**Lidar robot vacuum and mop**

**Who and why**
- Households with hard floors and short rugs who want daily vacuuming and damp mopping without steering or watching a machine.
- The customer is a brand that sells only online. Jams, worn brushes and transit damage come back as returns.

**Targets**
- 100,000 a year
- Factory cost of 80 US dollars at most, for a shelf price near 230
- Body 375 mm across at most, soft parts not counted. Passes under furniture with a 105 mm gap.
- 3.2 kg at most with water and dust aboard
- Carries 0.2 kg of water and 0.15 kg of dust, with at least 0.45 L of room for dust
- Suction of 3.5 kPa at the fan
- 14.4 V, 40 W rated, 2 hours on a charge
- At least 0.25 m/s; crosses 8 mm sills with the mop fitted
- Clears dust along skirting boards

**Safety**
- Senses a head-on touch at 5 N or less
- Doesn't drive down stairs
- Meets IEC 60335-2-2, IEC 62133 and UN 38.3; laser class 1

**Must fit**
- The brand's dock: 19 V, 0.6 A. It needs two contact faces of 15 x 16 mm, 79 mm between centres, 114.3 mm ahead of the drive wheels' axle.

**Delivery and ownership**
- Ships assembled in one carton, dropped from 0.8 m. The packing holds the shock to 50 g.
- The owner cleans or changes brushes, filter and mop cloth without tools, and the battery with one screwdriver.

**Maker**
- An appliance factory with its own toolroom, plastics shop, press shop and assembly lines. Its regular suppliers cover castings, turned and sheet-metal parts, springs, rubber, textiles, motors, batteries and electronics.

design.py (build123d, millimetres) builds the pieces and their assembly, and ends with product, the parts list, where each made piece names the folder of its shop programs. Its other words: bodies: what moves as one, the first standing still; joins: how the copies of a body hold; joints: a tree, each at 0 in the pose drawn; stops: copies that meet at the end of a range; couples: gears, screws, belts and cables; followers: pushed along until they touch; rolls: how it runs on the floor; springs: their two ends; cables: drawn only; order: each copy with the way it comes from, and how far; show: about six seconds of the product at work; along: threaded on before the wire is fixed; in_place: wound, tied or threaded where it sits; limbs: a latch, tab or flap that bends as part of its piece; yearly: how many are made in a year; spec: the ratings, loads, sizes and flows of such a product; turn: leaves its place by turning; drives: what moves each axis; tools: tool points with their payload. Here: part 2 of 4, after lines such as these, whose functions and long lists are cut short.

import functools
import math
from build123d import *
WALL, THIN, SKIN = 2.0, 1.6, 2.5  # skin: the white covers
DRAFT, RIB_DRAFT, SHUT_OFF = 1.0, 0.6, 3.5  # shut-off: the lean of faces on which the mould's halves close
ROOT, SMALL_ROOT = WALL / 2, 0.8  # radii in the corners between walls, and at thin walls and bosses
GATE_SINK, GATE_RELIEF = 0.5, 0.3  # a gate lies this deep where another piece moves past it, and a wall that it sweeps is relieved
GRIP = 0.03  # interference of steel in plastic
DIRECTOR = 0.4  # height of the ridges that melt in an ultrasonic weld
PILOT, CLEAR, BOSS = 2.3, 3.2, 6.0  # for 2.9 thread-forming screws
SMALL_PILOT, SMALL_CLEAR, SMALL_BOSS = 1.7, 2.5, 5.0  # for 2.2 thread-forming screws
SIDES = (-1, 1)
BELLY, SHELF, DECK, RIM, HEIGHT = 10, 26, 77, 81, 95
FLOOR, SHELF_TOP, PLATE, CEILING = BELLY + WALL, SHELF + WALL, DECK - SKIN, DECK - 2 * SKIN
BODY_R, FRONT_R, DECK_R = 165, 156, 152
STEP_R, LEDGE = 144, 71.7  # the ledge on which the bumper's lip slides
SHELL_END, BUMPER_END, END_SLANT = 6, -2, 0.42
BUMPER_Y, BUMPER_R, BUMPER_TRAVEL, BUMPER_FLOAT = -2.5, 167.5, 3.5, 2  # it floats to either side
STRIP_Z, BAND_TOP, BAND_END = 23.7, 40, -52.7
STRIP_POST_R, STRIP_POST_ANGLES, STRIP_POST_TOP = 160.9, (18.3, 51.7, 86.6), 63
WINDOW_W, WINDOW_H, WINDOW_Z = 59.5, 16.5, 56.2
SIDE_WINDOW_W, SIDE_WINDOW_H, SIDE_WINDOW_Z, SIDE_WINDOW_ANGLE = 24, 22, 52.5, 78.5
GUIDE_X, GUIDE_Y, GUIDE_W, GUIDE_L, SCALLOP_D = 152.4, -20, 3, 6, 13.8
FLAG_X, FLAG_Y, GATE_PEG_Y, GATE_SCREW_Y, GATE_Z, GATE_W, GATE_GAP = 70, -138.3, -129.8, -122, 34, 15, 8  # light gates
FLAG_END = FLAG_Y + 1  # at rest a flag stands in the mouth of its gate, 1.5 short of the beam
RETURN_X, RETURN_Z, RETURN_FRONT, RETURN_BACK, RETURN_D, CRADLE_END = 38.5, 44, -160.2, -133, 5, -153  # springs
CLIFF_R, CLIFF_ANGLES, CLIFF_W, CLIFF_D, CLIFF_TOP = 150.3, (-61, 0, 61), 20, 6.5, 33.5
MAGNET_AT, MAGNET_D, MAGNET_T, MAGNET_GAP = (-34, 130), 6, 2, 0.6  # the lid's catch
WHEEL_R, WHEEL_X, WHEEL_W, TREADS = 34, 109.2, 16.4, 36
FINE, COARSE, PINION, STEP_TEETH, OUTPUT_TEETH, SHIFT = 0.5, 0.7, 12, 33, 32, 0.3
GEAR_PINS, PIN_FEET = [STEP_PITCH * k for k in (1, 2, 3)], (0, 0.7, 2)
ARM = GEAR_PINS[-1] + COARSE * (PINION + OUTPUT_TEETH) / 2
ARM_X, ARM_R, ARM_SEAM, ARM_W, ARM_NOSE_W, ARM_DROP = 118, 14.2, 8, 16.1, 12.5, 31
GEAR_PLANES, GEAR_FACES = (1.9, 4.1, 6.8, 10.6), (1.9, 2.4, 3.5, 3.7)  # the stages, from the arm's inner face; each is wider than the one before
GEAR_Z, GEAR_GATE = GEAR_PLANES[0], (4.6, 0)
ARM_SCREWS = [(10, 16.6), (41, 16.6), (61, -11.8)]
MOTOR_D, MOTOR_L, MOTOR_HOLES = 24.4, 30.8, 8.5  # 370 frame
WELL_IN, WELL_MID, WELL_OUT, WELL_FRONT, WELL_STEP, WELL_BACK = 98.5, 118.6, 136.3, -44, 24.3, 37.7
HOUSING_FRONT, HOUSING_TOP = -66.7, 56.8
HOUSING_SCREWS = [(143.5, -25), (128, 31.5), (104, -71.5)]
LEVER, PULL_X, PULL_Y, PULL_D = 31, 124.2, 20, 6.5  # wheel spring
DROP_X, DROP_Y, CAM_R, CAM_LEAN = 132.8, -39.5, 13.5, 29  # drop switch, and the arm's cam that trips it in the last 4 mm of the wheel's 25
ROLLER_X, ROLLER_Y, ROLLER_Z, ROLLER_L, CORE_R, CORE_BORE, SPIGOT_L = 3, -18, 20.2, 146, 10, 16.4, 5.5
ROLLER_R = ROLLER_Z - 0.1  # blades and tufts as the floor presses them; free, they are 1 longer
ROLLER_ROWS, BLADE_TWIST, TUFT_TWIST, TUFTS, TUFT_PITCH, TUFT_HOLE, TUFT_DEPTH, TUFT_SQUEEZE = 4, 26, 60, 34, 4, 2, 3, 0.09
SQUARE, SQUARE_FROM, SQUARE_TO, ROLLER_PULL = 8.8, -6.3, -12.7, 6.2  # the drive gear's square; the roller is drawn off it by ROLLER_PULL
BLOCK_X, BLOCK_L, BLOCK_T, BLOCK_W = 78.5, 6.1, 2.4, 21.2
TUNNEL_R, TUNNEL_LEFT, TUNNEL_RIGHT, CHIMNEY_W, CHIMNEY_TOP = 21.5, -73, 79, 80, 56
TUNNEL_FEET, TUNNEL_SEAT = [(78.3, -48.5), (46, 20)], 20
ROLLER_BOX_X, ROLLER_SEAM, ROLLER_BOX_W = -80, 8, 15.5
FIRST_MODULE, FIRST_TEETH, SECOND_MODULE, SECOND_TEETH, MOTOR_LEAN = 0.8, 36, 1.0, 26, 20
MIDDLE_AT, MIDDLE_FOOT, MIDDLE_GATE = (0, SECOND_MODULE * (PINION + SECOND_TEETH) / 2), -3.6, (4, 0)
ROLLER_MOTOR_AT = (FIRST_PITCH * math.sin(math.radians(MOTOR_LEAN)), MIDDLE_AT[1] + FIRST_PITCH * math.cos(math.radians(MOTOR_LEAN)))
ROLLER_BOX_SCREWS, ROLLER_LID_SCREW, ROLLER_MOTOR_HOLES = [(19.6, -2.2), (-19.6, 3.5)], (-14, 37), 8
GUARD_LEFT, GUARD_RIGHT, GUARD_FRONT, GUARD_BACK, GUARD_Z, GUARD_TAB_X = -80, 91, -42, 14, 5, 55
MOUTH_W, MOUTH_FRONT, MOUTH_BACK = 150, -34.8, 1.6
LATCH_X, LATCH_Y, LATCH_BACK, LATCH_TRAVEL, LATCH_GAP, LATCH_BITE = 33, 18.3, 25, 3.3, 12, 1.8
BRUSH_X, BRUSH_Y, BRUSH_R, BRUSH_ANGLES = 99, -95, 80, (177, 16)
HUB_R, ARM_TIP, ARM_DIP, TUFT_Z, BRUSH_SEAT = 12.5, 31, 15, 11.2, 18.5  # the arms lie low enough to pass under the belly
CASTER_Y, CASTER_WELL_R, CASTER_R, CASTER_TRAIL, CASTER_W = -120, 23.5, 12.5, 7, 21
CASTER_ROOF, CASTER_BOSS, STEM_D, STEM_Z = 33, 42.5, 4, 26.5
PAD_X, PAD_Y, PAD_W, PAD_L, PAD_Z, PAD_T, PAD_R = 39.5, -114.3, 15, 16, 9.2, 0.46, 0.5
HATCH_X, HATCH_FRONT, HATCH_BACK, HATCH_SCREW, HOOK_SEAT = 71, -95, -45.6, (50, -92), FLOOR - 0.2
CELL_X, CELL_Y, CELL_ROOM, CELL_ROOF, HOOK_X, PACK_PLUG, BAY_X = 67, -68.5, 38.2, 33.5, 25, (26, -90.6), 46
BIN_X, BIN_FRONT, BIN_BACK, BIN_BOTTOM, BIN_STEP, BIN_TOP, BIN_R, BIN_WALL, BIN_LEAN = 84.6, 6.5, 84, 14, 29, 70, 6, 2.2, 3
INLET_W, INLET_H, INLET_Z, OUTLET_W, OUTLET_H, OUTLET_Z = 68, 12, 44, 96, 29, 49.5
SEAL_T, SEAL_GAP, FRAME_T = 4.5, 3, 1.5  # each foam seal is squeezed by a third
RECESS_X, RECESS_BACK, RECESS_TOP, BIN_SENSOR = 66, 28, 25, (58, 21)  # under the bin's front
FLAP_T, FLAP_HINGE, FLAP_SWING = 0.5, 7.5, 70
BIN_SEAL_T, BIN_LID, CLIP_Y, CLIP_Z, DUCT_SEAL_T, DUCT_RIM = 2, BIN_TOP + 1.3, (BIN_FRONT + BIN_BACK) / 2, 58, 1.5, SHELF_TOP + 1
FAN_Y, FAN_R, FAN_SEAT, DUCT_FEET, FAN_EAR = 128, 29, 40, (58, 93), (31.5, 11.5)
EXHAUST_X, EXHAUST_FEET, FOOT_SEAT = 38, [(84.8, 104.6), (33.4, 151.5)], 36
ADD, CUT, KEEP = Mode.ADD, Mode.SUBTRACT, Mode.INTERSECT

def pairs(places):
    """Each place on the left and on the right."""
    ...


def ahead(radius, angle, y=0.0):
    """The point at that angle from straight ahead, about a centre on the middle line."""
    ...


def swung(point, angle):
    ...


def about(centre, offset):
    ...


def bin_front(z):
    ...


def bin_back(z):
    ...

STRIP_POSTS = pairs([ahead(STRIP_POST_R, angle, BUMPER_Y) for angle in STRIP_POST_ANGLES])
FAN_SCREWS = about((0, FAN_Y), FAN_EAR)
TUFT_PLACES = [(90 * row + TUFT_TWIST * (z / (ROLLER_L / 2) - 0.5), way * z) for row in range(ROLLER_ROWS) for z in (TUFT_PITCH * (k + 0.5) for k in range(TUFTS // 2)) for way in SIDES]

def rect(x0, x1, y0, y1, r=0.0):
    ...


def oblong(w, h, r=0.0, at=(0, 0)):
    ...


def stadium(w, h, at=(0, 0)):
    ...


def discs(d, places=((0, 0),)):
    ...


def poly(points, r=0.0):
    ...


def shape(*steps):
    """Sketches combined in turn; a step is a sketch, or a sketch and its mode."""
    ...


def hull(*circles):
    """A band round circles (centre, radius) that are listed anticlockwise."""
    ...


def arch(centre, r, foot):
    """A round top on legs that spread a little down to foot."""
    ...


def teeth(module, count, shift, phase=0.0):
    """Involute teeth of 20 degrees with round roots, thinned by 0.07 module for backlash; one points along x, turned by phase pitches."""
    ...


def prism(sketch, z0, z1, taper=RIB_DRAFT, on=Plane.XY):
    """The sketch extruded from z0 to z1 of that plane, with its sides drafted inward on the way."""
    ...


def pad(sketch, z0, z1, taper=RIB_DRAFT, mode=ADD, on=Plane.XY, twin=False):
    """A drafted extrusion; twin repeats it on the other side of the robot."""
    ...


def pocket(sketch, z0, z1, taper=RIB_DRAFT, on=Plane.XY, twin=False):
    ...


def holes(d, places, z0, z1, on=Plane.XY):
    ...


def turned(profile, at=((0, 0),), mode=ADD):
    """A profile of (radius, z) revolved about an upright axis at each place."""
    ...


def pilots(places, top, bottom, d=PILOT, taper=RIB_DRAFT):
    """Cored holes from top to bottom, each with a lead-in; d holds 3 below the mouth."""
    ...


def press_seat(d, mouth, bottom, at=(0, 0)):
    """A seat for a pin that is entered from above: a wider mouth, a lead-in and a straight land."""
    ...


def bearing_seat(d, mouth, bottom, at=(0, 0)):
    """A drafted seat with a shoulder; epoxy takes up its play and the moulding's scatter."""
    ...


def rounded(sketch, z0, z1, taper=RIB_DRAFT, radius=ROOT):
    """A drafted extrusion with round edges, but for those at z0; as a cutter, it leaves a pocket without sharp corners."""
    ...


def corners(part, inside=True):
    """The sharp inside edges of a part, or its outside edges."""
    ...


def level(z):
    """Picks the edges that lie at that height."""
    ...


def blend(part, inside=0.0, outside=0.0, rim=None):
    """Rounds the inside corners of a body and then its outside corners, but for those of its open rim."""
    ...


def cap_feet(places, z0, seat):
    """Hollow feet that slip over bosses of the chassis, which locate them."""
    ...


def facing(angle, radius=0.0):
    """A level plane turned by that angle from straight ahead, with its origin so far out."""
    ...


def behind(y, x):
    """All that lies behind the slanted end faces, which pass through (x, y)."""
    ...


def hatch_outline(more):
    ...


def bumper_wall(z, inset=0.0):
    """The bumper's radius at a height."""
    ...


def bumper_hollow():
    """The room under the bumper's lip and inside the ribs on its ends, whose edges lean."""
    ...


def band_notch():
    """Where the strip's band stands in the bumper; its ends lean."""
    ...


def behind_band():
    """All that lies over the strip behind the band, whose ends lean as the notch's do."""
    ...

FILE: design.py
def make_bumper():
    centre, lip = [(0, BUMPER_Y)], LEDGE + 0.3
    with BuildPart() as ribs:  # inside the two ends
        turned([(160, SHELF_TOP), (BUMPER_R - 1.5, SHELF_TOP), (BUMPER_R - 2.5, RIM - 1), (162.4, RIM - 1), (160, RIM - 4)], centre)
        pad(behind(BUMPER_END - 2.4, BUMPER_R), RIM, SHELF_TOP, DRAFT, KEEP)
        add(bumper_hollow(), mode=CUT)
    with BuildPart() as part:
        turned([(BUMPER_R, SHELF_TOP), (bumper_wall(RIM - 0.5), RIM - 0.5), (bumper_wall(RIM, 0.5), RIM), (162, RIM), (155.5, lip + WALL), (149, lip + WALL), (149, lip),
                (156.3, lip), (162.8, RIM - WALL), (bumper_wall(RIM - WALL, SKIN), RIM - WALL), (BUMPER_R - SKIN, SHELF_TOP)], centre)
        with BuildPart(mode=Mode.PRIVATE) as fittings:
            pad(discs(SMALL_BOSS, STRIP_POSTS), STRIP_POST_TOP, RIM, -RIB_DRAFT)
            for angle in STRIP_POST_ANGLES:
                pad(rect(-0.6, 0.6, -4.8, -1.5), STRIP_POST_TOP, RIM, -RIB_DRAFT, on=Plane(Pos(0, BUMPER_Y) * facing(angle, STRIP_POST_R).location), twin=True)
            for x, width, end in ((-3.3, 1.1, 3), (0, 1.2, 0), (3.3, 1.1, 3)):  # a seat between two cheeks for each spring
                pad(rect(RETURN_X + x - width / 2, RETURN_X + x + width / 2, -166, RETURN_FRONT + end), BAND_TOP, RIM, -0.5, twin=True)
            turned([(150, BAND_TOP), (165.6, BAND_TOP), (165.6, RIM - 1), (162.4, RIM - 1), (155.9, lip + 1), (150, lip + 1)], centre, KEEP)
        add([fittings.part, ribs.part])
        pilots(STRIP_POSTS, STRIP_POST_TOP, PLATE - 1, SMALL_PILOT)
        pocket(behind(BUMPER_END - 1, BUMPER_R), RIM, SHELF_TOP, DRAFT)
        add(band_notch(), mode=CUT)
        # the front window's frame is bevelled; the side windows are drawn out straight across
        pocket(stadium(WINDOW_W, WINDOW_H, (0, WINDOW_Z)), 161, 175, 0, Plane.XZ)
        with BuildPart(mode=Mode.PRIVATE) as bevel:
            pad(stadium(WINDOW_W + 3.4, WINDOW_H + 3.4, (0, WINDOW_Z)), 161, 175, 0, on=Plane.XZ)
            turned([(0, 40), (bumper_wall(40, 0.6), 40), (bumper_wall(70, 0.6), 70), (0, 70)], centre, CUT)
        add(bevel.part, mode=CUT)
        side_y = ahead(BUMPER_R, SIDE_WINDOW_ANGLE, BUMPER_Y)[1]
        pocket(oblong(SIDE_WINDOW_W, SIDE_WINDOW_H, 9, (side_y, SIDE_WINDOW_Z)), 156, 175, 0, Plane.YZ, twin=True)
    return part.part


def pane(outline, opening):
    """A window that lies against the inside of the bumper, straight ahead of its axis; a rim locates it in the opening."""
    band = lambda inner, outer: [(bumper_wall(30, inner), 30), (bumper_wall(30, outer), 30), (bumper_wall(72, outer), 72), (bumper_wall(72, inner), 72)]
    with BuildPart() as rim:
        turned(band(SKIN + 0.5, 1.1))
        pad(shape(opening(0), (opening(-2.6), CUT)), 150, 175, 0, KEEP, Plane.XZ)
    with BuildPart() as director:
        turned(band(SKIN + 0.5, SKIN - DIRECTOR))
        pad(shape(opening(1.9), (opening(1.1), CUT)), 150, 175, 0, KEEP, Plane.XZ)
    with BuildPart() as part:
        turned(band(SKIN + 1.4, SKIN))
        pad(outline, 150, 175, 0, KEEP, Plane.XZ)
        add([rim.part, director.part])
    return part.part


def make_front_window():
    outline = lambda more: stadium(WINDOW_W - 0.3 + more, WINDOW_H - 0.3 + more, (0, WINDOW_Z))
    return pane(outline(6.3), outline)


def make_side_window():
    opening = lambda more: oblong(SIDE_WINDOW_W - 0.9 + more, SIDE_WINDOW_H - 0.3 + more, 9 + more / 2, (0, SIDE_WINDOW_Z))
    return pane(oblong(SIDE_WINDOW_W + 5, SIDE_WINDOW_H + 2.6, 6, (0, SIDE_WINDOW_Z + 0.1)), opening)


STRIP_HOLLOW = [(BUMPER_R - WALL, SHELF_TOP), (165.2, STRIP_Z + WALL)]  # the inside of its rim


def make_bumper_strip():
    centre, top = [(0, BUMPER_Y)], STRIP_Z + WALL
    with BuildPart() as band:
        turned([(166, top), (167, top), (168.3, SHELF_TOP + 1), (168.1, BAND_TOP), (166.2, BAND_TOP)], centre)
        pad(rect(-180, 180, -180, BAND_END - 0.2), STRIP_Z, BAND_TOP, 0, KEEP)
        add(behind_band(), mode=CUT)
    with BuildPart() as part:
        turned([(145, STRIP_Z), (165.6, STRIP_Z), (BUMPER_R, SHELF_TOP - 1.3), (BUMPER_R, SHELF_TOP), *STRIP_HOLLOW, (145, top)], centre)
        add(band.part)
        # the inner edge clears the belly, the brush and wheel pods and the cliff sensors
        pocket(shape(discs(302, [(0, -4.5)]), discs(43, pairs([(BRUSH_X, BRUSH_Y - 1.5)])), discs(30, pairs([(130.5, -47)]))), STRIP_Z, top, 0)
        for angle in CLIFF_ANGLES:
            pocket(rect(-18, 18, -9, 4, 3), STRIP_Z, top, 0, facing(angle, CLIFF_R))
        pocket(behind(BUMPER_END, BUMPER_R), RIM, STRIP_Z, 0)
        pad(poly([(165.8, -12), (167.6, -12), (170, -7), (170, -4), (167.6, -2.2), (165.8, -2.9)]), 25.2, SHELF_TOP, 0, twin=True)  # rubbing nubs
        # screw posts, guide lugs and light gate flags
        pad(discs(6.7, STRIP_POSTS), STRIP_POST_TOP, top, -RIB_DRAFT)
        for angle in STRIP_POST_ANGLES[:2]:
            pad(rect(-1.2, 1.2, -5.5, -3), top, BAND_TOP - 1, on=Plane(Pos(0, BUMPER_Y) * facing(angle, STRIP_POST_R).location), twin=True)
        pocket(discs(4.5, STRIP_POSTS), STRIP_POST_TOP - WALL, STRIP_Z, -RIB_DRAFT)
        holes(SMALL_CLEAR, STRIP_POSTS, STRIP_POST_TOP - WALL, STRIP_POST_TOP)
        pad(stadium(GUIDE_W, GUIDE_L, (GUIDE_X, GUIDE_Y + GUIDE_L / 2)), top, SHELF_TOP - 0.1, 0, twin=True)
        pad(rect(FLAG_X - 0.8, FLAG_X + 0.8, -153.8, FLAG_END), top, GATE_Z + 1, twin=True)
    return part.part


def make_hatch():
    with BuildPart() as part:
        pad(hatch_outline(-0.25), BELLY, FLOOR, 0)
        pocket(rect(-42.5, 42.5, -87, -50, 1), BELLY, BELLY + 0.3, 0)  # seat of the rating label
        hook = [(HATCH_BACK - 2.2, FLOOR), (HATCH_BACK + 1.4, FLOOR), (HATCH_BACK + 1.4, FLOOR + 1.2), (HATCH_BACK + 0.6, FLOOR + 1.8), (HATCH_BACK - 2.2, FLOOR + 1.8)]
        pad(poly(hook), HOOK_X - 4, HOOK_X + 4, 0, on=Plane.YZ, twin=True)
        holes(4.6, pairs([HATCH_SCREW]), BELLY, BELLY + 0.9)
        holes(SMALL_CLEAR, pairs([HATCH_SCREW]), BELLY, FLOOR)
    return part.part


PAD_TAB = 2.0  # bent over inside the chassis after fitting


def make_charging_pad(clinched=True):
    """The contact face lies on z = 0."""
    x, bend, top = PAD_W / 2 - PAD_T / 2, PAD_R + PAD_T / 2, FLOOR - PAD_Z + 1.5 * PAD_T
    ends = [(x, top), (x - bend - PAD_TAB, top)] if clinched else [(x, top + bend * (math.pi / 2 - 1) + PAD_TAB)]
    half = [(x, PAD_T / 2), *ends]
    with BuildPart() as part:
        with BuildSketch(Plane.XZ):
            with BuildLine():
                FilletPolyline(*[(-a, b) for a, b in reversed(half)], *half, radius=bend)
            trace(line_width=PAD_T)
        extrude(amount=PAD_L / 2, both=True)
    return part.part


# Wheel modules. The arm's pieces lie about its pivot

def arm_outline(more=0.0):
    return hull(((0, 0), ARM_R + more), ((ARM, 0), ARM_R + more))


def gate_track(x):
    """What the gate of the gear at x sweeps."""
    return discs(2 * GEAR_GATE[0] + 4, [(x, 0)])


def arm_ears():
    return shape(*(hull(((x, y), 2.8), ((x - 0.3 * max(x - ARM, 0), 0.7 * y), 2.9)) for x, y in ARM_SCREWS))


@functools.cache
def make_gear_case_left():
    with BuildPart() as part:
        pad(shape(arm_outline(), arm_ears()), ARM_SEAM, 0, DRAFT)
        lever = [(-10.5, 8), (0, 8), (11, ARM_R - 1), (2.5, 21), (2.5, LEVER + 3), (-2.5, LEVER + 3), (-2.5, 22)]  # for the spring, on a wide root
        pad(poly(lever), ARM_SEAM, 2 * (PULL_X - ARM_X) - ARM_SEAM, DRAFT)
        pad(arm_outline(-1), ARM_SEAM, ARM_SEAM + 0.9, 0)  # lap of the seam
        add(rounded(arm_outline(-1.7), ARM_SEAM + 0.9, THIN, DRAFT, SMALL_ROOT), mode=CUT)
        pocket(gate_track(GEAR_PINS[0]), THIN, THIN - GATE_RELIEF, 45)
        pad(discs(28), 0, WELL_IN + 0.7 - ARM_X, 0.8)  # sleeve round the motor
        pocket(discs(MOTOR_D + 0.1), 0, -20, -0.8)
        pad(discs(20, [(ARM, 0)]), 0, -6.5, DRAFT)
        bearing_seat(16, THIN, -5, (ARM, 0))
        pocket(discs(13.2, [(ARM, 0)]), -5, -6.5, 2)
        for x, plane, foot in zip(GEAR_PINS, GEAR_PLANES, PIN_FEET):
            pad(discs(5, [(x, 0)]), 1, plane - 0.15, DRAFT)
            press_seat(2, plane - 0.15, foot, (x, 0))
        holes(6.3, [(0, 0)], 0, THIN)
        holes(3.3, about((0, 0), (0, MOTOR_HOLES)), 0, THIN)
        holes(1.8, [(0, LEVER)], 0, ARM_SEAM)
        pilots(ARM_SCREWS, ARM_SEAM, 0, SMALL_PILOT, 0.8)
    return part.part


@functools.cache
def make_gear_cover_left():
    nose = 13.5
    with BuildPart() as part:
        pad(arm_outline(), ARM_SEAM, ARM_W, DRAFT)
        pocket(rect(-20, nose, -20, 20), ARM_NOSE_W, ARM_W, -DRAFT)
        pad(arm_ears(), ARM_SEAM, ARM_SEAM + WALL, 0)
        pad(discs(3.6, [swung((0, CAM_R), CAM_LEAN)]), DROP_X + 2 - ARM_X, ARM_SEAM, -RIB_DRAFT)  # cam for the drop switch
        turned([(0, ARM_NOSE_W), (5.6, ARM_NOSE_W), (5.5, WELL_OUT - 0.2 - ARM_X), (4, WELL_OUT - 0.2 - ARM_X), (4, 20.6), (3.6, 21), (0, 21)])  # pivot
        pocket(arm_outline(-1.7), ARM_SEAM, ARM_NOSE_W - THIN, DRAFT)
        add(rounded(shape(arm_outline(-1.8), (rect(-20, nose + 1.7, -20, 20), CUT)), ARM_NOSE_W - THIN, ARM_W - THIN, DRAFT, SMALL_ROOT), mode=CUT)
        pocket(gate_track(ARM), ARM_W - THIN, ARM_W - THIN + GATE_RELIEF, 45)
        pocket(arm_outline(-0.9), ARM_SEAM, ARM_SEAM + 1, 0)
        pocket(discs(5.2), 21, ARM_NOSE_W + 0.4, DRAFT)
        for x, roof, plane in zip(GEAR_PINS, (ARM_NOSE_W, ARM_W), GEAR_PLANES[2:]):
            pad(discs(4.6, [(x, 0)]), roof - 1, plane, DRAFT)
        pad(discs(5, [(GEAR_PINS[2], 0)]), ARM_W, ARM_W + 1, DRAFT)
        for x, end in zip(GEAR_PINS, (10.2, 14.9, 16.2)):  # outer seats of the gear pins
            holes(2.08, [(x, 0)], GEAR_PLANES[2], end)
        turned([(0, ARM_W - 1), (2.03, ARM_W - 1), (1.94, 9.4), (1.6, 9), (0, 9)], [(ARM, 0)])  # outer journal of the output gear
        pocket(discs(1.6, [(ARM, 0)]), ARM_W, 11, DRAFT)
        holes(SMALL_CLEAR, ARM_SCREWS, ARM_SEAM, ARM_SEAM + WALL)
        pocket(discs(4.6, ARM_SCREWS), ARM_SEAM + WALL, ARM_W, -DRAFT)
    return part.part


def other_hand(piece, plane):
    with BuildPart() as part:
        add(piece)
        mirror(about=plane, mode=Mode.REPLACE)
    return part.part


def make_gear_case_right():
    return other_hand(make_gear_case_left(), Plane.XZ)


def make_gear_cover_right():
    return other_hand(make_gear_cover_left(), Plane.XZ)


def d_shaft(d):
    """A motor shaft with its flat."""
    return shape(discs(d), (rect(-d, d, 0.33 * d, d), CUT))


def make_wheel_pinion():
    """Its nose ends just short of the cover, which keeps it on the shaft."""
    top, nose = GEAR_FACES[0] + 0.8, ARM_NOSE_W - THIN - GEAR_Z - 0.3
    with BuildPart() as part:
        pad(teeth(FINE, PINION, SHIFT), 0, top, 0)
        turned([(0, top), (2.2, top), (2.1, 4.2), (1.2, 4.8), (1.1, nose), (0, nose)])
        pocket(d_shaft(2 - GRIP), 0, 3.2, 0)
    return part.part


def step_gear(stage, module):
    """A wheel with the next stage's pinion on it."""
    face, top = GEAR_FACES[stage], GEAR_PLANES[stage + 1] + GEAR_FACES[stage + 1] - GEAR_PLANES[stage] + 0.05
    with BuildPart() as part:
        pad(teeth(FINE, STEP_TEETH, -SHIFT), 0, face, 0)
        pad(teeth(module, PINION, SHIFT), face, top, 0)
        holes(2.15, [(0, 0)], 0, top)
        pocket(discs(3, [GEAR_GATE]), 0, GATE_SINK, 20)  # sinks the gate, clear of the boss that the gear runs on
    return part.part


def make_first_gear():
    return step_gear(0, FINE)


def make_second_gear():
    return step_gear(1, FINE)


def make_third_gear():
    return step_gear(2, COARSE)


AXLE_SQUARE, AXLE_END, WHEEL_IN, WHEEL_OUT = 5.6, -13.3, WHEEL_X - WHEEL_W / 2 - ARM_X, WHEEL_X + WHEEL_W / 2 - ARM_X


def make_output_gear():
    low, high = GEAR_PLANES[3], GEAR_PLANES[3] + GEAR_FACES[3]
    with BuildPart() as part:
        pad(teeth(COARSE, OUTPUT_TEETH, -SHIFT, 0.5), low, high, 0)
        turned([(0, low), (5.15, low), (5, 0), (4 + GRIP / 2, 0), (4 + GRIP / 2, -4.7), (3.9, -5), (0, -5)])
        pad(oblong(AXLE_SQUARE, AXLE_SQUARE, 0.6), -5, AXLE_END, DRAFT)
        pilots([(0, 0)], high, 1, 4.15, 0.9)
        pilots([(0, 0)], AXLE_END, -0.6, PILOT, 0.7)
        pocket(discs(3, [GEAR_GATE]), high, high - GATE_SINK, 20)  # sinks the gate
    return part.part


@functools.cache
def make_rim():
    middle, seat = (WHEEL_IN + WHEEL_OUT) / 2, WHEEL_R - 4
    with BuildPart() as part:
        turned([(CLEAR / 2, AXLE_END - WALL), (24, AXLE_END - WALL), (25.5, WHEEL_IN), (seat - 0.15, WHEEL_IN), (seat, middle - 1), (seat + 1, middle - 1), (seat + 1, middle + 1), (seat, middle + 1),
                (seat - 0.15, WHEEL_OUT), (seat - 1.7, WHEEL_OUT), (seat - 2, WHEEL_IN + WALL), (26.3, WHEEL_IN + WALL), (24.8, AXLE_END), (5.4, AXLE_END), (5.25, -5), (CLEAR / 2, -5)])
        with BuildSketch(mode=Mode.PRIVATE) as spokes:
            with PolarLocations(14.6, 6):
                Rectangle(19.4, 1.2)
        pad(spokes.sketch, AXLE_END - 0.5, -8)
        pocket(oblong(AXLE_SQUARE + 0.06, AXLE_SQUARE + 0.06, 0.6), -5, AXLE_END, DRAFT)
    return part.part


def make_tyre():
    middle, step = (WHEEL_IN + WHEEL_OUT) / 2, 360 / TREADS
    ribs = [ahead(r, step * (k + share)) for k in range(TREADS) for r, share in ((WHEEL_R - 1.2, -0.39), (WHEEL_R + 0.4, -0.27), (WHEEL_R + 0.4, 0.27), (WHEEL_R - 1.2, 0.39))]
    with BuildPart() as part:
        pad(poly(ribs), WHEEL_IN, WHEEL_OUT, 0)
        turned([(WHEEL_R - 5, WHEEL_IN), (WHEEL_R - 1, WHEEL_IN), (WHEEL_R - 0.2, WHEEL_IN + 0.8), (WHEEL_R, middle), (WHEEL_R - 0.2, WHEEL_OUT - 0.8), (WHEEL_R - 1, WHEEL_OUT), (WHEEL_R - 5, WHEEL_OUT)], mode=KEEP)
        add(make_rim(), mode=CUT)
    return part.part


def housing_body(inset):
    """A hood over the wheel and a box over the arm, smaller by inset."""
    front, inner, outer = HOUSING_FRONT + inset, WELL_IN - 2.1 + inset, WELL_OUT + 2.1 - inset
    with BuildPart() as hood:
        pad(shape(discs(2 * (38.8 - inset), [(1, WHEEL_R - 1)]), rect(-70, 0, 0, 51.5 - inset)), 90, 125, 0, on=Plane.YZ)
        pad(rect(inner, WELL_MID + 2.1 - inset, front, 45), WHEEL_R, PLATE, mode=KEEP)
        blend(hood, ROOT + inset, ROOT if inset else 0, WHEEL_R)
    with BuildPart() as box:
        corner = [(132 - inset / 2, front), (outer, -58 + inset / 3)]
        pad(poly([(115.6 + inset, front), *corner, (outer, WELL_STEP + 2.1 - inset), (115.6 + inset, WELL_STEP + 2.1 - inset)]), WHEEL_R, HOUSING_TOP - inset)
        blend(box, outside=ROOT if inset else 0, rim=WHEEL_R)
    with BuildPart() as body:
        add([hood.part, box.part])
        blend(body, 0 if inset else ROOT)
    return body.part


@functools.cache
def make_wheel_housing_left():
    roof, arm_top = HOUSING_TOP - 1.8, WHEEL_R + ARM_R
    stop = (HOUSING_TOP - WHEEL_R) * math.tan(math.radians(ARM_DROP)) + 2.5 / math.cos(math.radians(ARM_DROP)) - ARM
    with BuildPart() as part:
        add(housing_body(0))
        for (x, y), root in zip(HOUSING_SCREWS, ((137.5, -25), (128, 25.5), (104, -65.8))):
            pad(hull(((x, y), 3.6), (root, 3.7)), WHEEL_R, WHEEL_R + WALL, 0)
        add(housing_body(1.8), mode=CUT)
        holes(CLEAR, HOUSING_SCREWS, WHEEL_R, WHEEL_R + WALL)
        pocket(discs(MOTOR_D + 0.3, [(-ARM, WHEEL_R)]), WELL_IN - 3, WELL_IN + 1, 0, Plane.YZ)
        pocket(discs(8.3, [(-ARM, WHEEL_R)]), WELL_OUT - 1, WELL_OUT + 3, 0, Plane.YZ)
        pad(rect(121.5, WELL_OUT + 0.6, -27, -25.4), roof + 0.5, arm_top)  # the arm's upper stop
        pocket(rect(PULL_X - 2.6, PULL_X + 2.6, -ARM - 3.5, stop), roof, HOUSING_TOP, 0)  # the lever meets this slot's end when the wheel has dropped
        pad(rect(PULL_X + 4, PULL_X + 5.3, -35, -8), HOUSING_TOP, WHEEL_R + LEVER)  # keeps the leads off lever and spring
        # the spring's anchor: a slotted wall with two buttresses
        pad(shape(rect(WELL_MID + 1, 131, PULL_Y, PULL_Y + 2.4), *(rect(x - 1, x + 1, PULL_Y + 1, WELL_STEP + 1.6) for x in (PULL_X + 2, 129.9))), HOUSING_TOP - 0.5, WHEEL_R + LEVER + 3)
        pocket(rect(PULL_X - 0.6, PULL_X + 0.6, PULL_Y - 1, PULL_Y + 4), WHEEL_R + LEVER - 0.5, PLATE, -DRAFT)
        pad(discs(SMALL_BOSS, [(DROP_X, DROP_Y)]), HOUSING_TOP, 62)
        fillet(corners(part).filter_by(level(HOUSING_TOP)).filter_by_position(Axis.Y, DROP_Y - 5, 0), ROOT / 2)
        pilots([(DROP_X, DROP_Y)], 62, roof, SMALL_PILOT)
        pocket(rect(DROP_X - 3.1, DROP_X + 3.1, DROP_Y - 17.7, DROP_Y - 4.3), roof, HOUSING_TOP, 0)
    return part.part


def make_wheel_housing_right():
    return other_hand(make_wheel_housing_left(), Plane.YZ)

# Roller. Its pieces lie along z

def roller_tube():
    """The core as it is moulded."""
    end, bore = ROLLER_L / 2, CORE_R - TUFT_DEPTH - 0.85
    half = [(0, 1), (bore - 0.6, 1), (bore, end - SPIGOT_L - 0.2), (CORE_BORE / 2, end - SPIGOT_L - 0.2), (CORE_BORE / 2, end - 0.4), (CORE_BORE / 2 + 0.4, end), (CORE_R, end)]
    with BuildPart() as part:
        turned([*((r, -z) for r, z in half), *reversed(half)])
        for way in SIDES:  # keyways for the end caps
            pocket(oblong(3, 30), way * end, way * (end - 2.5), 0)
    return part.part


def tuft_place(angle, z):
    """At the floor of a tuft's hole, with z outward."""
    return Rot(0, 0, angle) * Pos(CORE_R - TUFT_DEPTH, 0, z) * Rot(0, 90, 0)


def make_roller_core():
    """Drilled for its tufts."""
    drill = solid_of([(0, -0.3 * TUFT_HOLE), (TUFT_HOLE / 2, 0), (TUFT_HOLE / 2, TUFT_DEPTH + 1), (0, TUFT_DEPTH + 1)])
    with BuildPart() as part:
        add(roller_tube())
        add([drill.moved(tuft_place(*place)) for place in TUFT_PLACES], mode=CUT)
    return part.part


def chevron(section, length):
    """A section twisted away from the middle, the same way toward both ends."""
    half = Solid.extrude_linear_with_rotation(section.face().rotate(Axis.Z, -BLADE_TWIST / 2), (0, 0, 0), (0, 0, length), BLADE_TWIST * length / (ROLLER_L / 2))
    return half.fuse(half.mirror(Plane.XY))


def make_roller_blades():
    end = ROLLER_L / 2 - 3.5
    with BuildPart() as part:
        with PolarLocations(0, ROLLER_ROWS):
            add(chevron(poly([(CORE_R - 0.6, -1.1), (ROLLER_R, -0.5), (ROLLER_R, 0.5), (CORE_R - 0.6, 1.1)]), end - 1))
        for way in SIDES:  # rings that tie the blades, gaps for the hair cutter
            pad(discs(2 * CORE_R + 3), way * (end - 2), way * end, 0)
            pocket(shape(discs(3 * ROLLER_R), (discs(2 * CORE_R + 4), CUT)), way * 23, way * 26, 0)
        holes(2 * CORE_R, [(0, 0)], -end, end)
    return part.part


def make_roller_tuft():
    """Bristles folded round a wire staple, which is driven into the hole with them; the staple isn't drawn."""
    r, length = (TUFT_HOLE + TUFT_SQUEEZE) / 2, ROLLER_R - CORE_R + TUFT_DEPTH
    return solid_of([(0, 0), (r, 0), (r, TUFT_DEPTH), (1.55, length), (0, length)])


def roller_cap(flange):
    """Flange on z = 0 to 2, with a keyed spigot below it that is cemented into the core."""
    spigot = CORE_BORE / 2 - 0.02
    with BuildPart() as part:
        turned([(0, -SPIGOT_L), (spigot - 0.4, -SPIGOT_L), (spigot - 0.07, 0.4 - SPIGOT_L), (spigot, 0), (flange, 0), (flange, WALL), (0, WALL)])
        pad(shape(oblong(2.8, 2 * CORE_R - 0.4), (discs(2 * spigot - 1), CUT)), 0, -2.3, 0)
    return part.part


def make_drive_cap():
    """Its socket takes the drive gear's square over 5.6 mm, with 0.15 of play."""
    mouth, socket = 3.4, oblong(SQUARE + 0.15, SQUARE + 0.15, 1.2)
    with BuildPart() as part:
        add(roller_cap(CORE_R + 1.5))
        pad(discs(CORE_BORE), WALL, mouth, 0)
        pocket(socket, mouth, THIN - SPIGOT_L, 0.5)
        pocket(socket, mouth - 0.4, mouth, -45)
    return part.part


def make_idle_cap():
    seat = BLOCK_X - ROLLER_X - ROLLER_L / 2
    with BuildPart() as part:
        add(roller_cap(CORE_R + 0.5))
        pocket(discs(CORE_BORE - 3), -SPIGOT_L, 0, 2)
        turned([(0, WALL), (3.4, WALL), (3.4, seat), (2.5 + GRIP / 2, seat), (2.5 + GRIP / 2, seat + 5), (2.1, seat + 5.4), (0, seat + 5.4)])
        pocket(discs(2.2), 0, seat + 3.8)
    return part.part


def make_bearing_block():
    with BuildPart() as part:
        pad(oblong(BLOCK_W, BLOCK_W, 2.5), BLOCK_L - BLOCK_T, BLOCK_L, 0)
        pad(discs(15), BLOCK_L - BLOCK_T, 0, DRAFT)
        bearing_seat(11, 0, 5)
        holes(8.8, [(0, 0)], 5, BLOCK_L)
    return part.part


def tunnel(more):
    """The roller's chamber with its chimney and the seat of the bearing block, larger by more."""
    axis, side, foot = (ROLLER_Y, ROLLER_Z), CHIMNEY_W / 2 - WALL + more, BELLY
    face, edge = lambda z: bin_front(z) - SEAL_GAP - WALL + more, 0 if more else ROOT
    with BuildPart() as vault:
        pad(arch(axis, TUNNEL_R + more, foot), -90, 100, 0, on=Plane.YZ)
        pad(rect(TUNNEL_LEFT - more, TUNNEL_RIGHT + 0.3 + more, -60, 20), foot - 1, CHIMNEY_TOP, RIB_DRAFT, KEEP)
        blend(vault, outside=edge, rim=foot)
    with BuildPart() as chimney:
        top = CHIMNEY_TOP - WALL + more
        pad(poly([(-11 - more, foot), (face(foot), foot), (face(top), top), (-10 - more, top)]), -50, 50, 0, on=Plane.YZ)
        pad(rect(ROLLER_X - side, ROLLER_X + side, -60, 20), foot - 1, HEIGHT, DRAFT, KEEP)
        blend(chimney, outside=edge, rim=foot)
    with BuildPart() as part:
        half = BLOCK_W / 2 + 0.3 + more
        pad(rect(70, BLOCK_X + BLOCK_L + ROLLER_PULL + 0.4 + ROOT + more, ROLLER_Y - half, ROLLER_Y + half), foot, ROLLER_Z + BLOCK_W / 2 + 0.1 + more)
        blend(part, outside=edge, rim=foot)
        add(vault.part)
        blend(part, ROOT - edge)
        add(chimney.part)
        blend(part, (ROOT - edge) / 2)  # its back stands only a little off the vault
    return part.part


def make_roller_housing():
    bosses = [(ROLLER_Y - x, ROLLER_Z + y) for x, y in ROLLER_BOX_SCREWS]
    with BuildPart() as part:
        add(tunnel(WALL))
        split(bisect_by=Plane.XY.offset(FLOOR))
        # a foot at each corner, on a web as high as itself
        x, y = TUNNEL_FEET[1]
        pad(rect(x - 4.5, x + 4.5, 4.5, y), FLOOR, FLOOR + THIN, 0, twin=True)
        pad(rect(x - 1.2, x + 1.2, 4.5, y), FLOOR, TUNNEL_SEAT + WALL, twin=True)
        pad(poly([(73.6, -47), (79.5, -45), (79.5, -41.3), (66, -41.3), (66, -43.3), (73.6, -43.3)]), FLOOR, TUNNEL_SEAT + WALL, twin=True)
        cap_feet(pairs(TUNNEL_FEET), FLOOR, TUNNEL_SEAT)
        pad(discs(BOSS, bosses), ROLLER_BOX_X, TUNNEL_LEFT - 1, -RIB_DRAFT, on=Plane.YZ)
        add(tunnel(0), mode=CUT)
        holes(PILOT, bosses, ROLLER_BOX_X, TUNNEL_LEFT + 1, Plane.YZ)
        holes(25.3, [(ROLLER_Y, ROLLER_Z)], ROLLER_BOX_X, TUNNEL_LEFT + 1, Plane.YZ)
        pocket(oblong(INLET_W, INLET_H, 3, (ROLLER_X, INLET_Z)), -1, -8, 0, Plane.XZ)
        pocket(rect(GUARD_TAB_X - 4.5, GUARD_TAB_X + 4.5, -43, -38), FLOOR, FLOOR + 2.6, 0, twin=True)
    return part.part


def roller_box_outline(more=0.0):
    return hull(((0, 0), 16.2 + more), (ROLLER_MOTOR_AT, 14 + more), (MIDDLE_AT, 17.5 + more))


def roller_box_ears(r):
    return shape(*(hull(((x, y), r), ((0.7 * x, y), r + 0.1)) for x, y in ROLLER_BOX_SCREWS + [ROLLER_LID_SCREW]))


def make_roller_gear_case():
    with BuildPart() as part:
        pad(shape(roller_box_outline(), roller_box_ears(3.2)), ROLLER_SEAM, 0, DRAFT)
        pad(roller_box_outline(-1.1), ROLLER_SEAM, ROLLER_SEAM + 0.9, 0)
        pocket(roller_box_outline(-1.8), ROLLER_SEAM + 0.9, 1.8, DRAFT)
        pad(discs(25), 0, -6.1, DRAFT)
        bearing_seat(21, 1.8, -5)
        pocket(discs(17.6), -5, -6.1, 2)
        pad(discs(6.2, [MIDDLE_AT]), 0, MIDDLE_FOOT - 1.1, DRAFT)
        pad(discs(6.2, [MIDDLE_AT]), 1.8, 2, 0)
        pilots([MIDDLE_AT], 2, MIDDLE_FOOT, 3 - GRIP, 0)
        holes(10.1, [ROLLER_MOTOR_AT], 0, 1.8)
        holes(2.8, about(ROLLER_MOTOR_AT, (ROLLER_MOTOR_HOLES, 0)), 0, 1.8)
        pilots(ROLLER_BOX_SCREWS, ROLLER_SEAM, 0, CLEAR + 0.1, DRAFT)
        pilots([ROLLER_LID_SCREW], ROLLER_SEAM, 0, PILOT, DRAFT)
    return part.part


def make_roller_gear_cover():
    roof, screws = ROLLER_BOX_W - 1.8, ROLLER_BOX_SCREWS + [ROLLER_LID_SCREW]
    with BuildPart() as part:
        pad(roller_box_outline(), ROLLER_SEAM, ROLLER_BOX_W, DRAFT)
        pad(roller_box_ears(3.2), ROLLER_SEAM, ROLLER_SEAM + WALL, 0)
        add(rounded(roller_box_outline(-1.8), ROLLER_SEAM, roof, DRAFT, SMALL_ROOT), mode=CUT)
        pocket(roller_box_outline(-1), ROLLER_SEAM, ROLLER_SEAM + 1, 0)
        turned([(0, roof), (2.1, roof), (1.95, 4.4), (1.6, 4), (0, 4)])  # outer journal of the drive gear
        pocket(discs(1.8), ROLLER_BOX_W, 10, DRAFT)
        pad(discs(6.2, [MIDDLE_AT]), roof, roof - 0.5, 0)
        holes(3.05, [MIDDLE_AT], roof - 0.5, ROLLER_BOX_W - 0.9)
        holes(CLEAR, screws, ROLLER_SEAM, ROLLER_SEAM + WALL)
    return part.part


def make_roller_pinion():
    with BuildPart() as part:
        pad(teeth(FIRST_MODULE, PINION, SHIFT), 0, 4.8, 0)
        pocket(d_shaft(2.3 - GRIP), 0, 4.8, 0)
    return part.part


MOTOR_WAY = 90 - MOTOR_LEAN  # from the middle gear to the motor


def make_middle_gear():
    """A tooth of its pinion points at the drive gear, and a gap of its wheel at the motor."""
    with BuildPart() as part:
        pad(teeth(SECOND_MODULE, PINION, SHIFT), 2.15, 8.4, 0)
        pad(teeth(FIRST_MODULE, FIRST_TEETH, -SHIFT, (MOTOR_WAY * FIRST_TEETH / 360 + 0.5) % 1), 8.4, 13, 0)
        pocket(shape(discs(23.5), (discs(7), CUT)), 13, 10.5, 0)
        pocket(discs(3.35), 13, 2, RIB_DRAFT)
        pocket(discs(2.2, [MIDDLE_GATE]), 2.15, 2.15 + GATE_SINK, 20)  # sinks the gate, clear of the boss that the gear runs on
    return part.part


def make_drive_gear():
    with BuildPart() as part:
        pad(teeth(SECOND_MODULE, SECOND_TEETH, -SHIFT), 2.3, ROLLER_SEAM, 0)
        turned([(0, 2.3), (7.2, 2.3), (7.2, 0), (6 + GRIP / 2, 0), (6 + GRIP / 2, -5), (5.9, SQUARE_FROM), (0, SQUARE_FROM)])
        pad(oblong(SQUARE, SQUARE, 1.5), SQUARE_FROM, SQUARE_TO, 0.5)
        chamfer(part.edges().group_by(Axis.Z)[0], 0.5)
        pocket(shape(discs(19), (discs(7.6), CUT)), ROLLER_SEAM, 4.3, DRAFT)
        pocket(discs(5), SQUARE_TO, 1.9, RIB_DRAFT)
        pilots([(0, 0)], ROLLER_SEAM, 3.8, 4.15, 0.9)
    return part.part


def make_guard():
    left, right, front, back = GUARD_LEFT + 0.3, GUARD_RIGHT - 0.3, GUARD_FRONT + 0.3, GUARD_BACK - 0.3
    inside = GUARD_Z + WALL
    with BuildPart() as hollow:
        pad(poly([(front + 2.1, FLOOR), (front + 2.1, 10.9), (MOUTH_FRONT, inside), (MOUTH_BACK, inside), (11.4, 11.4), (11.4, FLOOR)]), -90, 100, 0, on=Plane.YZ)
        pad(rect(left + WALL, right - WALL, -50, 20), FLOOR, GUARD_Z, DRAFT, KEEP)
        # ribs that close the chamber at its ends and back
        for x in (TUNNEL_LEFT - 1, TUNNEL_RIGHT + 1.3):
            pocket(oblong(THIN, 70, 0, (x, ROLLER_Y)), FLOOR, GUARD_Z, -DRAFT)
        pocket(rect(TUNNEL_LEFT - 1, TUNNEL_RIGHT + 1.3, MOUTH_BACK, MOUTH_BACK + 2.6), inside, FLOOR)
    with BuildPart() as part:
        pad(poly([(front, FLOOR), (front, BELLY), (MOUTH_FRONT - 0.7, GUARD_Z), (MOUTH_BACK + 0.5, GUARD_Z), (back - 1, BELLY), (back, BELLY), (back, FLOOR)]), -90, 100, 0, on=Plane.YZ)
        pad(rect(left, right, -50, 20), FLOOR, GUARD_Z, DRAFT, KEEP)
        add(hollow.part, mode=CUT)
        pad(rect(-LATCH_X + 0.3, LATCH_X - 0.3, 12, LATCH_BACK - 0.1 - GATE_SINK), BELLY, FLOOR, 0)  # its rear edge leaves room for the gate
        pocket(rect(ROLLER_X - MOUTH_W / 2, ROLLER_X + MOUTH_W / 2, MOUTH_FRONT, MOUTH_BACK), GUARD_Z, inside, 0)
        pad(shape(rect(81.4, 88, -9, 1.4), rect(-78.5, -73, -9, 1.4)), GUARD_Z, GUARD_Z - 0.6, 30)  # skids
        holes(25.5, [(ROLLER_Y, ROLLER_Z)], left - 1, TUNNEL_LEFT + 1, Plane.YZ)
        # a rib carries the bearing block, and a stop behind it keeps the roller on its square
        stop = BLOCK_X + BLOCK_L + 0.2
        pad(rect(stop - 3, right - 1, ROLLER_Y - 1.1, ROLLER_Y + 1.1), inside, ROLLER_Z - BLOCK_W / 2, DRAFT)
        pad(poly([(stop, inside), (stop, 14), (stop + 1.2, 17), (stop + 2, 17), (stop + 2.2, inside)]), -ROLLER_Y - 4, 4 - ROLLER_Y, 0, on=Plane.XZ)
        tab = [(front + 2, FLOOR), (front, FLOOR), (front - 0.15, FLOOR + 0.2), (front - 1.7, FLOOR + 0.2), (front - 1.7, FLOOR + 1.2), (front - 0.9, FLOOR + 1.8), (front + 2, FLOOR + 1.8)]
        pad(poly(tab), GUARD_TAB_X - 4, GUARD_TAB_X + 4, 0, on=Plane.YZ, twin=True)
        pocket(rect(18.5 - LATCH_TRAVEL, 31.2, LATCH_Y - 3.8, LATCH_Y + 3.8), BELLY, FLOOR, 0, twin=True)
        for side in SIDES:  # guides of the latch spring, which also locate its cover
            pad(shape(oblong(14, 1.2, 0, (0, LATCH_Y + side * 2.5)), *(oblong(1.2, 2, 0, (x, LATCH_Y + side * 3.55)) for x in (-5, 5))), FLOOR, FLOOR + 2.8, 0)
    return part.part


def make_latch():
    """The chassis's edge meets a steep ramp that is wider than the bite."""
    low, tip = FLOOR + 0.05, LATCH_X + LATCH_BITE
    barb = [(25, low), (tip, low), (tip, low + 0.5), (LATCH_X - 0.4, low + 5.9), (LATCH_X - 1.4, low + 5.9), (LATCH_X - 1.8, low + 1.5), (25, low + 1.5)]
    with BuildPart() as part:
        pad(rect(LATCH_GAP, 26, -4.4, 4.4), low, low + 3.7)
        fillet(part.edges().filter_by(Axis.X).group_by(Axis.Z)[-1], SMALL_ROOT)
        pocket(rect(LATCH_GAP + 1.5, 27, -3, 3), low + 3.7, low + 1.5, 0)
        pad(poly(barb), -4, 4, 0, on=Plane.XZ)
        pad(rect(18.5, 20.5, -3, 3), low, BELLY + 0.1, 0)  # finger rib, sunk in the belly
    return part.part


def make_latch_cover():
    with BuildPart() as part:
        pad(oblong(55, 12.2), FLOOR, FLOOR + 5.4)
        pocket(oblong(52, 9.25), FLOOR, FLOOR + 3.95)
        fillet(corners(part).filter_by(level(FLOOR + 3.95)), SMALL_ROOT)
        fillet(part.edges().group_by(Axis.Z)[-1], SMALL_ROOT + 1.4)
        pocket(oblong(60, 8.5), FLOOR, FLOOR + 1.8, 0)
    return part.part


SCRAPER = [(0, BELLY), (-1.2, BELLY), (-1.2, 4.7), (3.9, 0), (4.4, 0.6), (0, 4.7)]  # from the mouth's rear edge and the floor
SCRAPER_L = MOUTH_W - 1


def make_scraper():
    """A foot, and a lip 0.8 thick that trails on the floor behind the roller; 1.3 N folds it over a 3 mm edge."""
    with BuildPart() as part:
        pad(poly(SCRAPER), -SCRAPER_L / 2, SCRAPER_L / 2, 0, on=Plane.YZ)
    return part.part


# Side brushes and caster, each about its own upright axis

def arm_height(r):
    return TUFT_Z - (r - HUB_R) * math.tan(math.radians(ARM_DIP))


def sloping(r0, r1, thickness, width):
    """A bar along a brush's arm."""
    side = poly([(r, arm_height(r) + way * thickness / 2) for r, way in ((r0, -1), (r1, -1), (r1, 1), (r0, 1))])
    return prism(side, -width / 2, width / 2, 0, Plane.XZ)[0]


def tuft_root():
    return sloping(HUB_R + 1.5, ARM_TIP + 3, 1.4, 3.4)


def make_brush_hub():
    low, high, barb = TUFT_Z - 2, BRUSH_SEAT - 0.6, TUFT_Z + 2.3
    with BuildPart() as part:
        turned([(0, low), (HUB_R - 1, low), (HUB_R, low + 1), (HUB_R, TUFT_Z), (HUB_R - 0.2, high), (HUB_R - 1.6, high), (HUB_R - 1.8, low + 1.8), (0, low + 1.8)])
        with PolarLocations(0, 3):
            add(sloping(HUB_R - 1.4, ARM_TIP, 3, 5.8))
        with PolarLocations(0, 3):
            add(tuft_root(), mode=CUT)
        # square socket with four barbs, each over its window
        pad(oblong(12.4, 12.4, 2), low + 1, high)
        pocket(oblong(8.05, 8.05), low + 1.8, high, -RIB_DRAFT)
        with PolarLocations(0, 4):
            add(prism(poly([(4.4, barb), (3.6, barb), (3.6, barb + 0.6), (4.4, barb + 1.9)]), -2, 2, 0, Plane.XZ))
        with PolarLocations(0, 4):
            add(prism(rect(3.3, 5.1, -2.4, 2.4), barb, low, -RIB_DRAFT), mode=CUT)
    return part.part


def make_tuft():
    """A bundle of bristles, bent flat by the floor and fanned at its tip."""
    start, z = ARM_TIP + 3, arm_height(ARM_TIP + 3)
    with BuildPart() as part:
        with BuildSketch(Plane.XZ):
            with BuildLine():
                for rise in SIDES:
                    Spline((start, z + 0.7 * rise), (58, 1.4 + 0.6 * rise), (BRUSH_R, 0.4 + 0.3 * rise), tangents=((1, -0.22), (1, 0)))
                Line((start, z - 0.7), (start, z + 0.7))
                Line((BRUSH_R, 0.1), (BRUSH_R, 0.7))
            make_face()
        extrude(amount=6, both=True)
        fan = [(ARM_TIP, -1.7), (59, -2.1)]
        for k in range(-3, 4):
            fan += [(BRUSH_R - 0.1 * k * k, 1.35 * k + way * 0.4) for way in SIDES] + [(67 - abs(k + 0.5), 0.85 * (k + 0.5))] * (k < 3)
        pad(poly(fan + [(59, 2.1), (ARM_TIP, 1.7)]), 0, BELLY, 0, KEEP)
        add(tuft_root())
    return part.part


def caster_bowl(inset):
    with BuildPart() as part:
        with BuildSketch(Plane.XZ):
            with BuildLine():
                ThreePointArc((13, 9 + inset), (18.8 - 0.8 * inset, 13.4 + 0.6 * inset), (21 - inset, 21))
                Polyline((21 - inset, 21), (21.3 - inset, 30), (0, 30), (0, 9 + inset), (13, 9 + inset))
            make_face()
        revolve(axis=Axis.Z)
    return part.part


def caster_hood(more):
    with BuildPart() as part:
        pad(arch((CASTER_TRAIL, CASTER_R), CASTER_R + 0.8 + more, 5), -20, 20, 0, on=Plane.YZ)
        pad(oblong(CASTER_W + 1.2 + 2 * more, 80), 5, 40, mode=KEEP)
    return part.part


def make_caster_fork():
    with BuildPart() as room:
        add(caster_bowl(1.8))
        add(caster_hood(THIN), mode=CUT)
        pocket(oblong(32, 6.6, 0, (0, CASTER_TRAIL)), 8, CASTER_R + 3.2)
    with BuildPart() as part:
        add(caster_bowl(0))
        add(room.part, mode=CUT)
        pad(discs(STEM_D + 3.8), CASTER_ROOF - 1.2, 22.5, -DRAFT)
        add(caster_hood(0), mode=CUT)
        pocket(shape(discs(3 - GRIP, [(CASTER_TRAIL, CASTER_R)]), oblong(2.55, 6, 0, (CASTER_TRAIL, CASTER_R - 3))), -14.2, 14.2, 0, Plane.YZ)  # the axle snaps past the neck
        pilots([(0, 0)], CASTER_ROOF - 1.2, STEM_Z, STEM_D - GRIP, 0)
    return part.part


def make_caster_roller():
    end = CASTER_W / 2
    with BuildPart() as part:
        with BuildSketch(Plane.XZ):
            with BuildLine():
                ThreePointArc((CASTER_R - 2.3, -end), (CASTER_R, 0), (CASTER_R - 2.3, end))
                Polyline((CASTER_R - 2.3, end), (8.7, end), (8.5, 1), (3.4, 1), (3.2, end), (1.75, end), (1.57, 0), (1.75, -end), (3.2, -end), (3.4, -1), (8.5, -1), (8.7, -end), (CASTER_R - 2.3, -end))
            make_face()
        revolve(axis=Axis.Z)
    return part.part


STEM_L, STEM_COLLAR_D, GROOVE_D, CORD = 20, 6.4, 2.6, 1
STEM_COLLAR, STEM_GROOVE = (CASTER_ROOF - 1.2 - STEM_Z, CASTER_ROOF - STEM_Z), (CASTER_BOSS - STEM_Z, CASTER_BOSS + 1.5 * CORD - STEM_Z)


def make_caster_stem():
    """Knurled at its foot; a collar carries the robot, and a ring in the groove keeps the caster in until it is pulled."""
    r, (c0, c1), (g0, g1) = STEM_D / 2, STEM_COLLAR, STEM_GROOVE
    with BuildPart() as part:
        turned([(0, 0), (r - 0.4, 0), (r, 0.4), (r, c0), (STEM_COLLAR_D / 2, c0), (STEM_COLLAR_D / 2, c1), (r, c1), (r, g0), (GROOVE_D / 2, g0), (GROOVE_D / 2, g1), (r, g1), (r, STEM_L - 0.5), (r - 0.5, STEM_L), (0, STEM_L)])
    return part.part


# Bin and air way

def bin_outline(more=0.0):
    return rect(-BIN_X - more, BIN_X + more, BIN_FRONT - more, BIN_BACK + more, BIN_R + more)


def bin_body(inset):
    with BuildPart() as part:
        pad(rect(inset - BIN_X, BIN_X - inset, BIN_FRONT + inset, BIN_BACK - inset), BIN_TOP, BIN_BOTTOM + inset, BIN_LEAN)
        fillet(part.edges().sort_by(Axis.Z)[4:8], BIN_R - inset)
        pocket(rect(-100, 100, 65.3 - inset, 100), BIN_BOTTOM, BIN_STEP + inset, BIN_LEAN)  # over the tank
        pocket(rect(-RECESS_X - inset, RECESS_X + inset, 0, RECESS_BACK + inset), BIN_BOTTOM, RECESS_TOP + inset, BIN_LEAN)  # over the latches and the roller housing's feet
        heel = 61.3 - 1.15 * inset
        pocket(poly([(heel, BIN_BOTTOM), (heel + 7, BIN_BOTTOM), (heel + 7, BIN_BOTTOM + 12)]), -100, 100, 0, Plane.YZ)  # leads it past the shelf
        blend(part, BIN_WALL / 2 + inset, 1.5 * BIN_WALL - inset, BIN_TOP)
    return part.part


def bin_outlet():
    return oblong(OUTLET_W, OUTLET_H + 0.08, 2, (0, OUTLET_Z + 0.05))


def make_bin():
    with BuildPart() as part:
        add(bin_body(0))
        add(bin_body(BIN_WALL), mode=CUT)
        pocket(oblong(INLET_W, INLET_H, 3, (ROLLER_X, INLET_Z)), -5, -12, 0, Plane.XZ)
        pocket(bin_outlet(), -78, -88, 0, Plane.XZ)
        pad(rect(BIN_X - 1.5, BIN_X + 0.5, CLIP_Y - 7, CLIP_Y + 7), BIN_TOP, CLIP_Z, twin=True)  # ledges for the lid's clips
        pad(shape(discs(MAGNET_D + 2.8, [BIN_SENSOR]), (discs(MAGNET_D + 0.15, [BIN_SENSOR]), CUT)), RECESS_TOP, RECESS_TOP - MAGNET_T + 0.2, 0)  # for the magnet that tells it is in
    return part.part


def make_bin_flap():
    """It lies over the inlet, inside the bin, and is glued along its top; 100 Pa bends it open."""
    with BuildPart() as part:
        pad(rect(-INLET_W / 2 - 3, INLET_W / 2 + 3, -INLET_H / 2 - 3, FLAP_HINGE + 7, 2), 0, FLAP_T, 0)
    return part.part


def make_bin_lid():
    """A clip at each end draws it down on its seal; the bin is carried by its grip."""
    top, barb = BIN_LID + BIN_WALL, BIN_X - 0.35
    with BuildPart() as part:
        pad(shape(bin_outline(), oblong(2 * (BIN_X + 3.1), 20, 0, (0, CLIP_Y))), BIN_LID, top, 0)
        pad(bin_outline(-BIN_WALL - 0.15), BIN_LID, BIN_TOP - 2, BIN_LEAN)
        add(rounded(bin_outline(-BIN_WALL - 1.6), BIN_TOP - 2, BIN_LID, RIB_DRAFT, SMALL_ROOT), mode=CUT)
        pad(rect(BIN_X + 1.3, BIN_X + 3.1, CLIP_Y - 10, CLIP_Y + 10), BIN_LID, CLIP_Z - 4.5, twin=True)
        pad(poly([(BIN_X + 1.8, CLIP_Z), (barb, CLIP_Z), (barb, CLIP_Z - 0.6), (BIN_X + 1.8, CLIP_Z - 3.4)]), -CLIP_Y - 5.5, 5.5 - CLIP_Y, 0, on=Plane.XZ, twin=True)
        pocket(rect(barb - 0.1, BIN_X + 1.5, CLIP_Y - 6, CLIP_Y + 6), CLIP_Z, top, -RIB_DRAFT, twin=True)  # a window over each barb frees the mould
        for at in about((0, CLIP_Y), (0, 11)):  # finger wells on both sides of a grip
            add(rounded(oblong(40, 19.6, 6, at), BIN_LID, BIN_LID - 10, BIN_LEAN, ROOT + WALL))
            add(rounded(oblong(36, 15.6, 4, at), top, top - 10, BIN_LEAN), mode=CUT)
        fillet(corners(part).filter_by(level(BIN_LID)).filter_by(lambda edge: (edge.center() - (0, CLIP_Y, BIN_LID)).length < 30), ROOT)
    return part.part


FILTER_DEPTH, FILTER_W, FILTER_H = 14, OUTLET_W - 3, OUTLET_H - 3
PLEATS_W, PLEATS_H = FILTER_W - 4.4, FILTER_H - 3  # inside the filter's own rim, on which the outlet seal bears
FILTER_T, FILTER_BARB_X, FILTER_BARB_Z = 10, 26.25, 3.5


def filter_slots():
    """For the filter's barbs."""
    places = pairs([(FILTER_BARB_X, way * (OUTLET_H / 2 - 0.8)) for way in SIDES])
    return prism(shape(*(oblong(6.6, 2, 0, at) for at in places)), FRAME_T - FILTER_T + FILTER_BARB_Z, -FILTER_DEPTH, -SHUT_OFF)


def make_filter_frame():
    plug, edge = oblong(OUTLET_W - 0.2, OUTLET_H - 0.1, 2), OUTLET_H / 2
    with BuildPart() as part:
        pad(oblong(OUTLET_W + 8, OUTLET_H + 7, 3), 0, FRAME_T, 0)
        pad(plug, 0, -WALL, 0)
        pad(plug, -WALL, -FILTER_DEPTH)
        for way in SIDES:  # barbs behind the bin's wall, ramped both ways, each under a window
            pad(poly([(way * y, z) for y, z in ((edge - 0.3, -1.6), (edge + 0.4, -3.1), (edge + 0.4, -3.4), (edge - 0.3, -5.3))]), -4, 4, 0, on=Plane.YZ)
            pocket(oblong(8.6, 1.2, 0, (0, way * (edge + 0.55))), 0, FRAME_T, 0)
        add(filter_slots(), mode=CUT)
        pad(oblong(OUTLET_W + 12, 14), 0, FRAME_T, 0)  # pull tabs, which stand off the bin's wall
        pad(rect(OUTLET_W / 2 + 4.3, OUTLET_W / 2 + 14, -6.9, 6.9, 1), 1.2, FRAME_T + 1, 0, twin=True)
        pocket(oblong(FILTER_W + 0.16, FILTER_H + 0.16, 1), FRAME_T, 1.4 - FILTER_DEPTH)
        with BuildSketch(mode=Mode.PRIVATE) as grid:  # coarse screen
            with GridLocations(7.5, 6, 12, 4):
                Rectangle(6.1, 4.6)
        pocket(grid.sketch, -FILTER_DEPTH, 1.4 - FILTER_DEPTH, 0)
    return part.part


def make_prefilter():
    with BuildPart() as part:
        pad(oblong(FILTER_W - 0.4, FILTER_H - 0.4, 1), 0, 4, 0)
    return part.part


def gasket(outside, inside, thickness):
    with BuildPart() as part:
        pad(shape(outside, (inside, CUT)), 0, thickness, 0)
    return part.part


def make_inlet_seal():
    return gasket(oblong(INLET_W + 9, INLET_H + 9, 6), oblong(INLET_W, INLET_H, 3), SEAL_T)


def make_outlet_seal():
    return gasket(oblong(OUTLET_W + 7, OUTLET_H + 6, 3), oblong(PLEATS_W, PLEATS_H, 1), SEAL_T)


def make_bin_seal():
    return gasket(bin_outline(), bin_outline(-BIN_WALL), BIN_SEAL_T)


def make_duct_seal():
    """Under the rim of the fan duct, whose floor is the chassis."""
    front = bin_back(DUCT_RIM) + FRAME_T + SEAL_GAP
    rim = lambda inset: shape(hull(((0, FAN_Y), 24 - inset), ((0, 90), 26 - inset)), (rect(-40, 40, 50, 94), CUT), rect(inset - 54, 54 - inset, front + inset, 98 - inset))
    return gasket(rim(-0.7), rim(2.5), DUCT_SEAL_T)


def make_fan_seal():
    return gasket(discs(42), discs(30), 3)


def fan_duct_body(inset):
    face = lambda z: bin_back(z) + FRAME_T + SEAL_GAP + inset
    top = 68 - inset
    with BuildPart() as part:
        pad(poly([(face(DUCT_RIM), DUCT_RIM), (98 - inset, DUCT_RIM), (97.3 - inset, top), (face(top), top)]), -60, 60, 0, on=Plane.YZ)
        pad(rect(inset - 54, 54 - inset, 70, 110), DUCT_RIM, PLATE, DRAFT, KEEP)
        pad(shape(hull(((0, FAN_Y), 24 - inset), ((0, 90), 26 - inset)), (rect(-40, 40, 50, 94), CUT)), DUCT_RIM, FAN_SEAT - inset, DRAFT)
        blend(part, ROOT + inset, ROOT, DUCT_RIM)  # the outside keeps the width of its seals' seats
    return part.part


def make_fan_duct():
    with BuildPart() as part:
        add(fan_duct_body(0))
        for x, y in FAN_SCREWS:
            pad(hull(((x, y), 4), ((0.6 * x, FAN_Y + 0.6 * (y - FAN_Y)), 4.1)), DUCT_RIM, DUCT_RIM + WALL, 0)
        cap_feet(FAN_SCREWS, DUCT_RIM, FAN_SEAT - WALL)
        cap_feet(pairs([DUCT_FEET]), DUCT_RIM, FOOT_SEAT)
        add(fan_duct_body(1.8), mode=CUT)
        holes(30, [(0, FAN_Y)], FAN_SEAT - 1.8, FAN_SEAT)
        pocket(oblong(PLEATS_W, PLEATS_H, 2, (0, OUTLET_Z - 0.2)), -84, -91.5, 0, Plane.XZ)
    return part.part


def make_exhaust_duct():
    top = 66
    with BuildPart() as part:
        pad(poly([(EXHAUST_X, 99), (72, 99), (90, 116), (90, 170), (EXHAUST_X, 170)]), SHELF_TOP, top)
        fillet(part.edges().group_by(Axis.Z)[-1], ROOT + 1.5)
        pad(discs(2 * (BODY_R - SKIN - 0.5)), SHELF_TOP, top, mode=KEEP)
        cap_feet(EXHAUST_FEET, SHELF_TOP, FOOT_SEAT)
        add(rounded(poly([(EXHAUST_X + 1.8, 100.8), (71.3, 100.8), (88.2, 116.8), (88.2, 170), (EXHAUST_X + 1.8, 170)]), SHELF_TOP, top - 1.8), mode=CUT)
        pocket(rect(EXHAUST_X - 1, EXHAUST_X + 3, 101, 119.5), SHELF_TOP, 63.3)
    return part.part
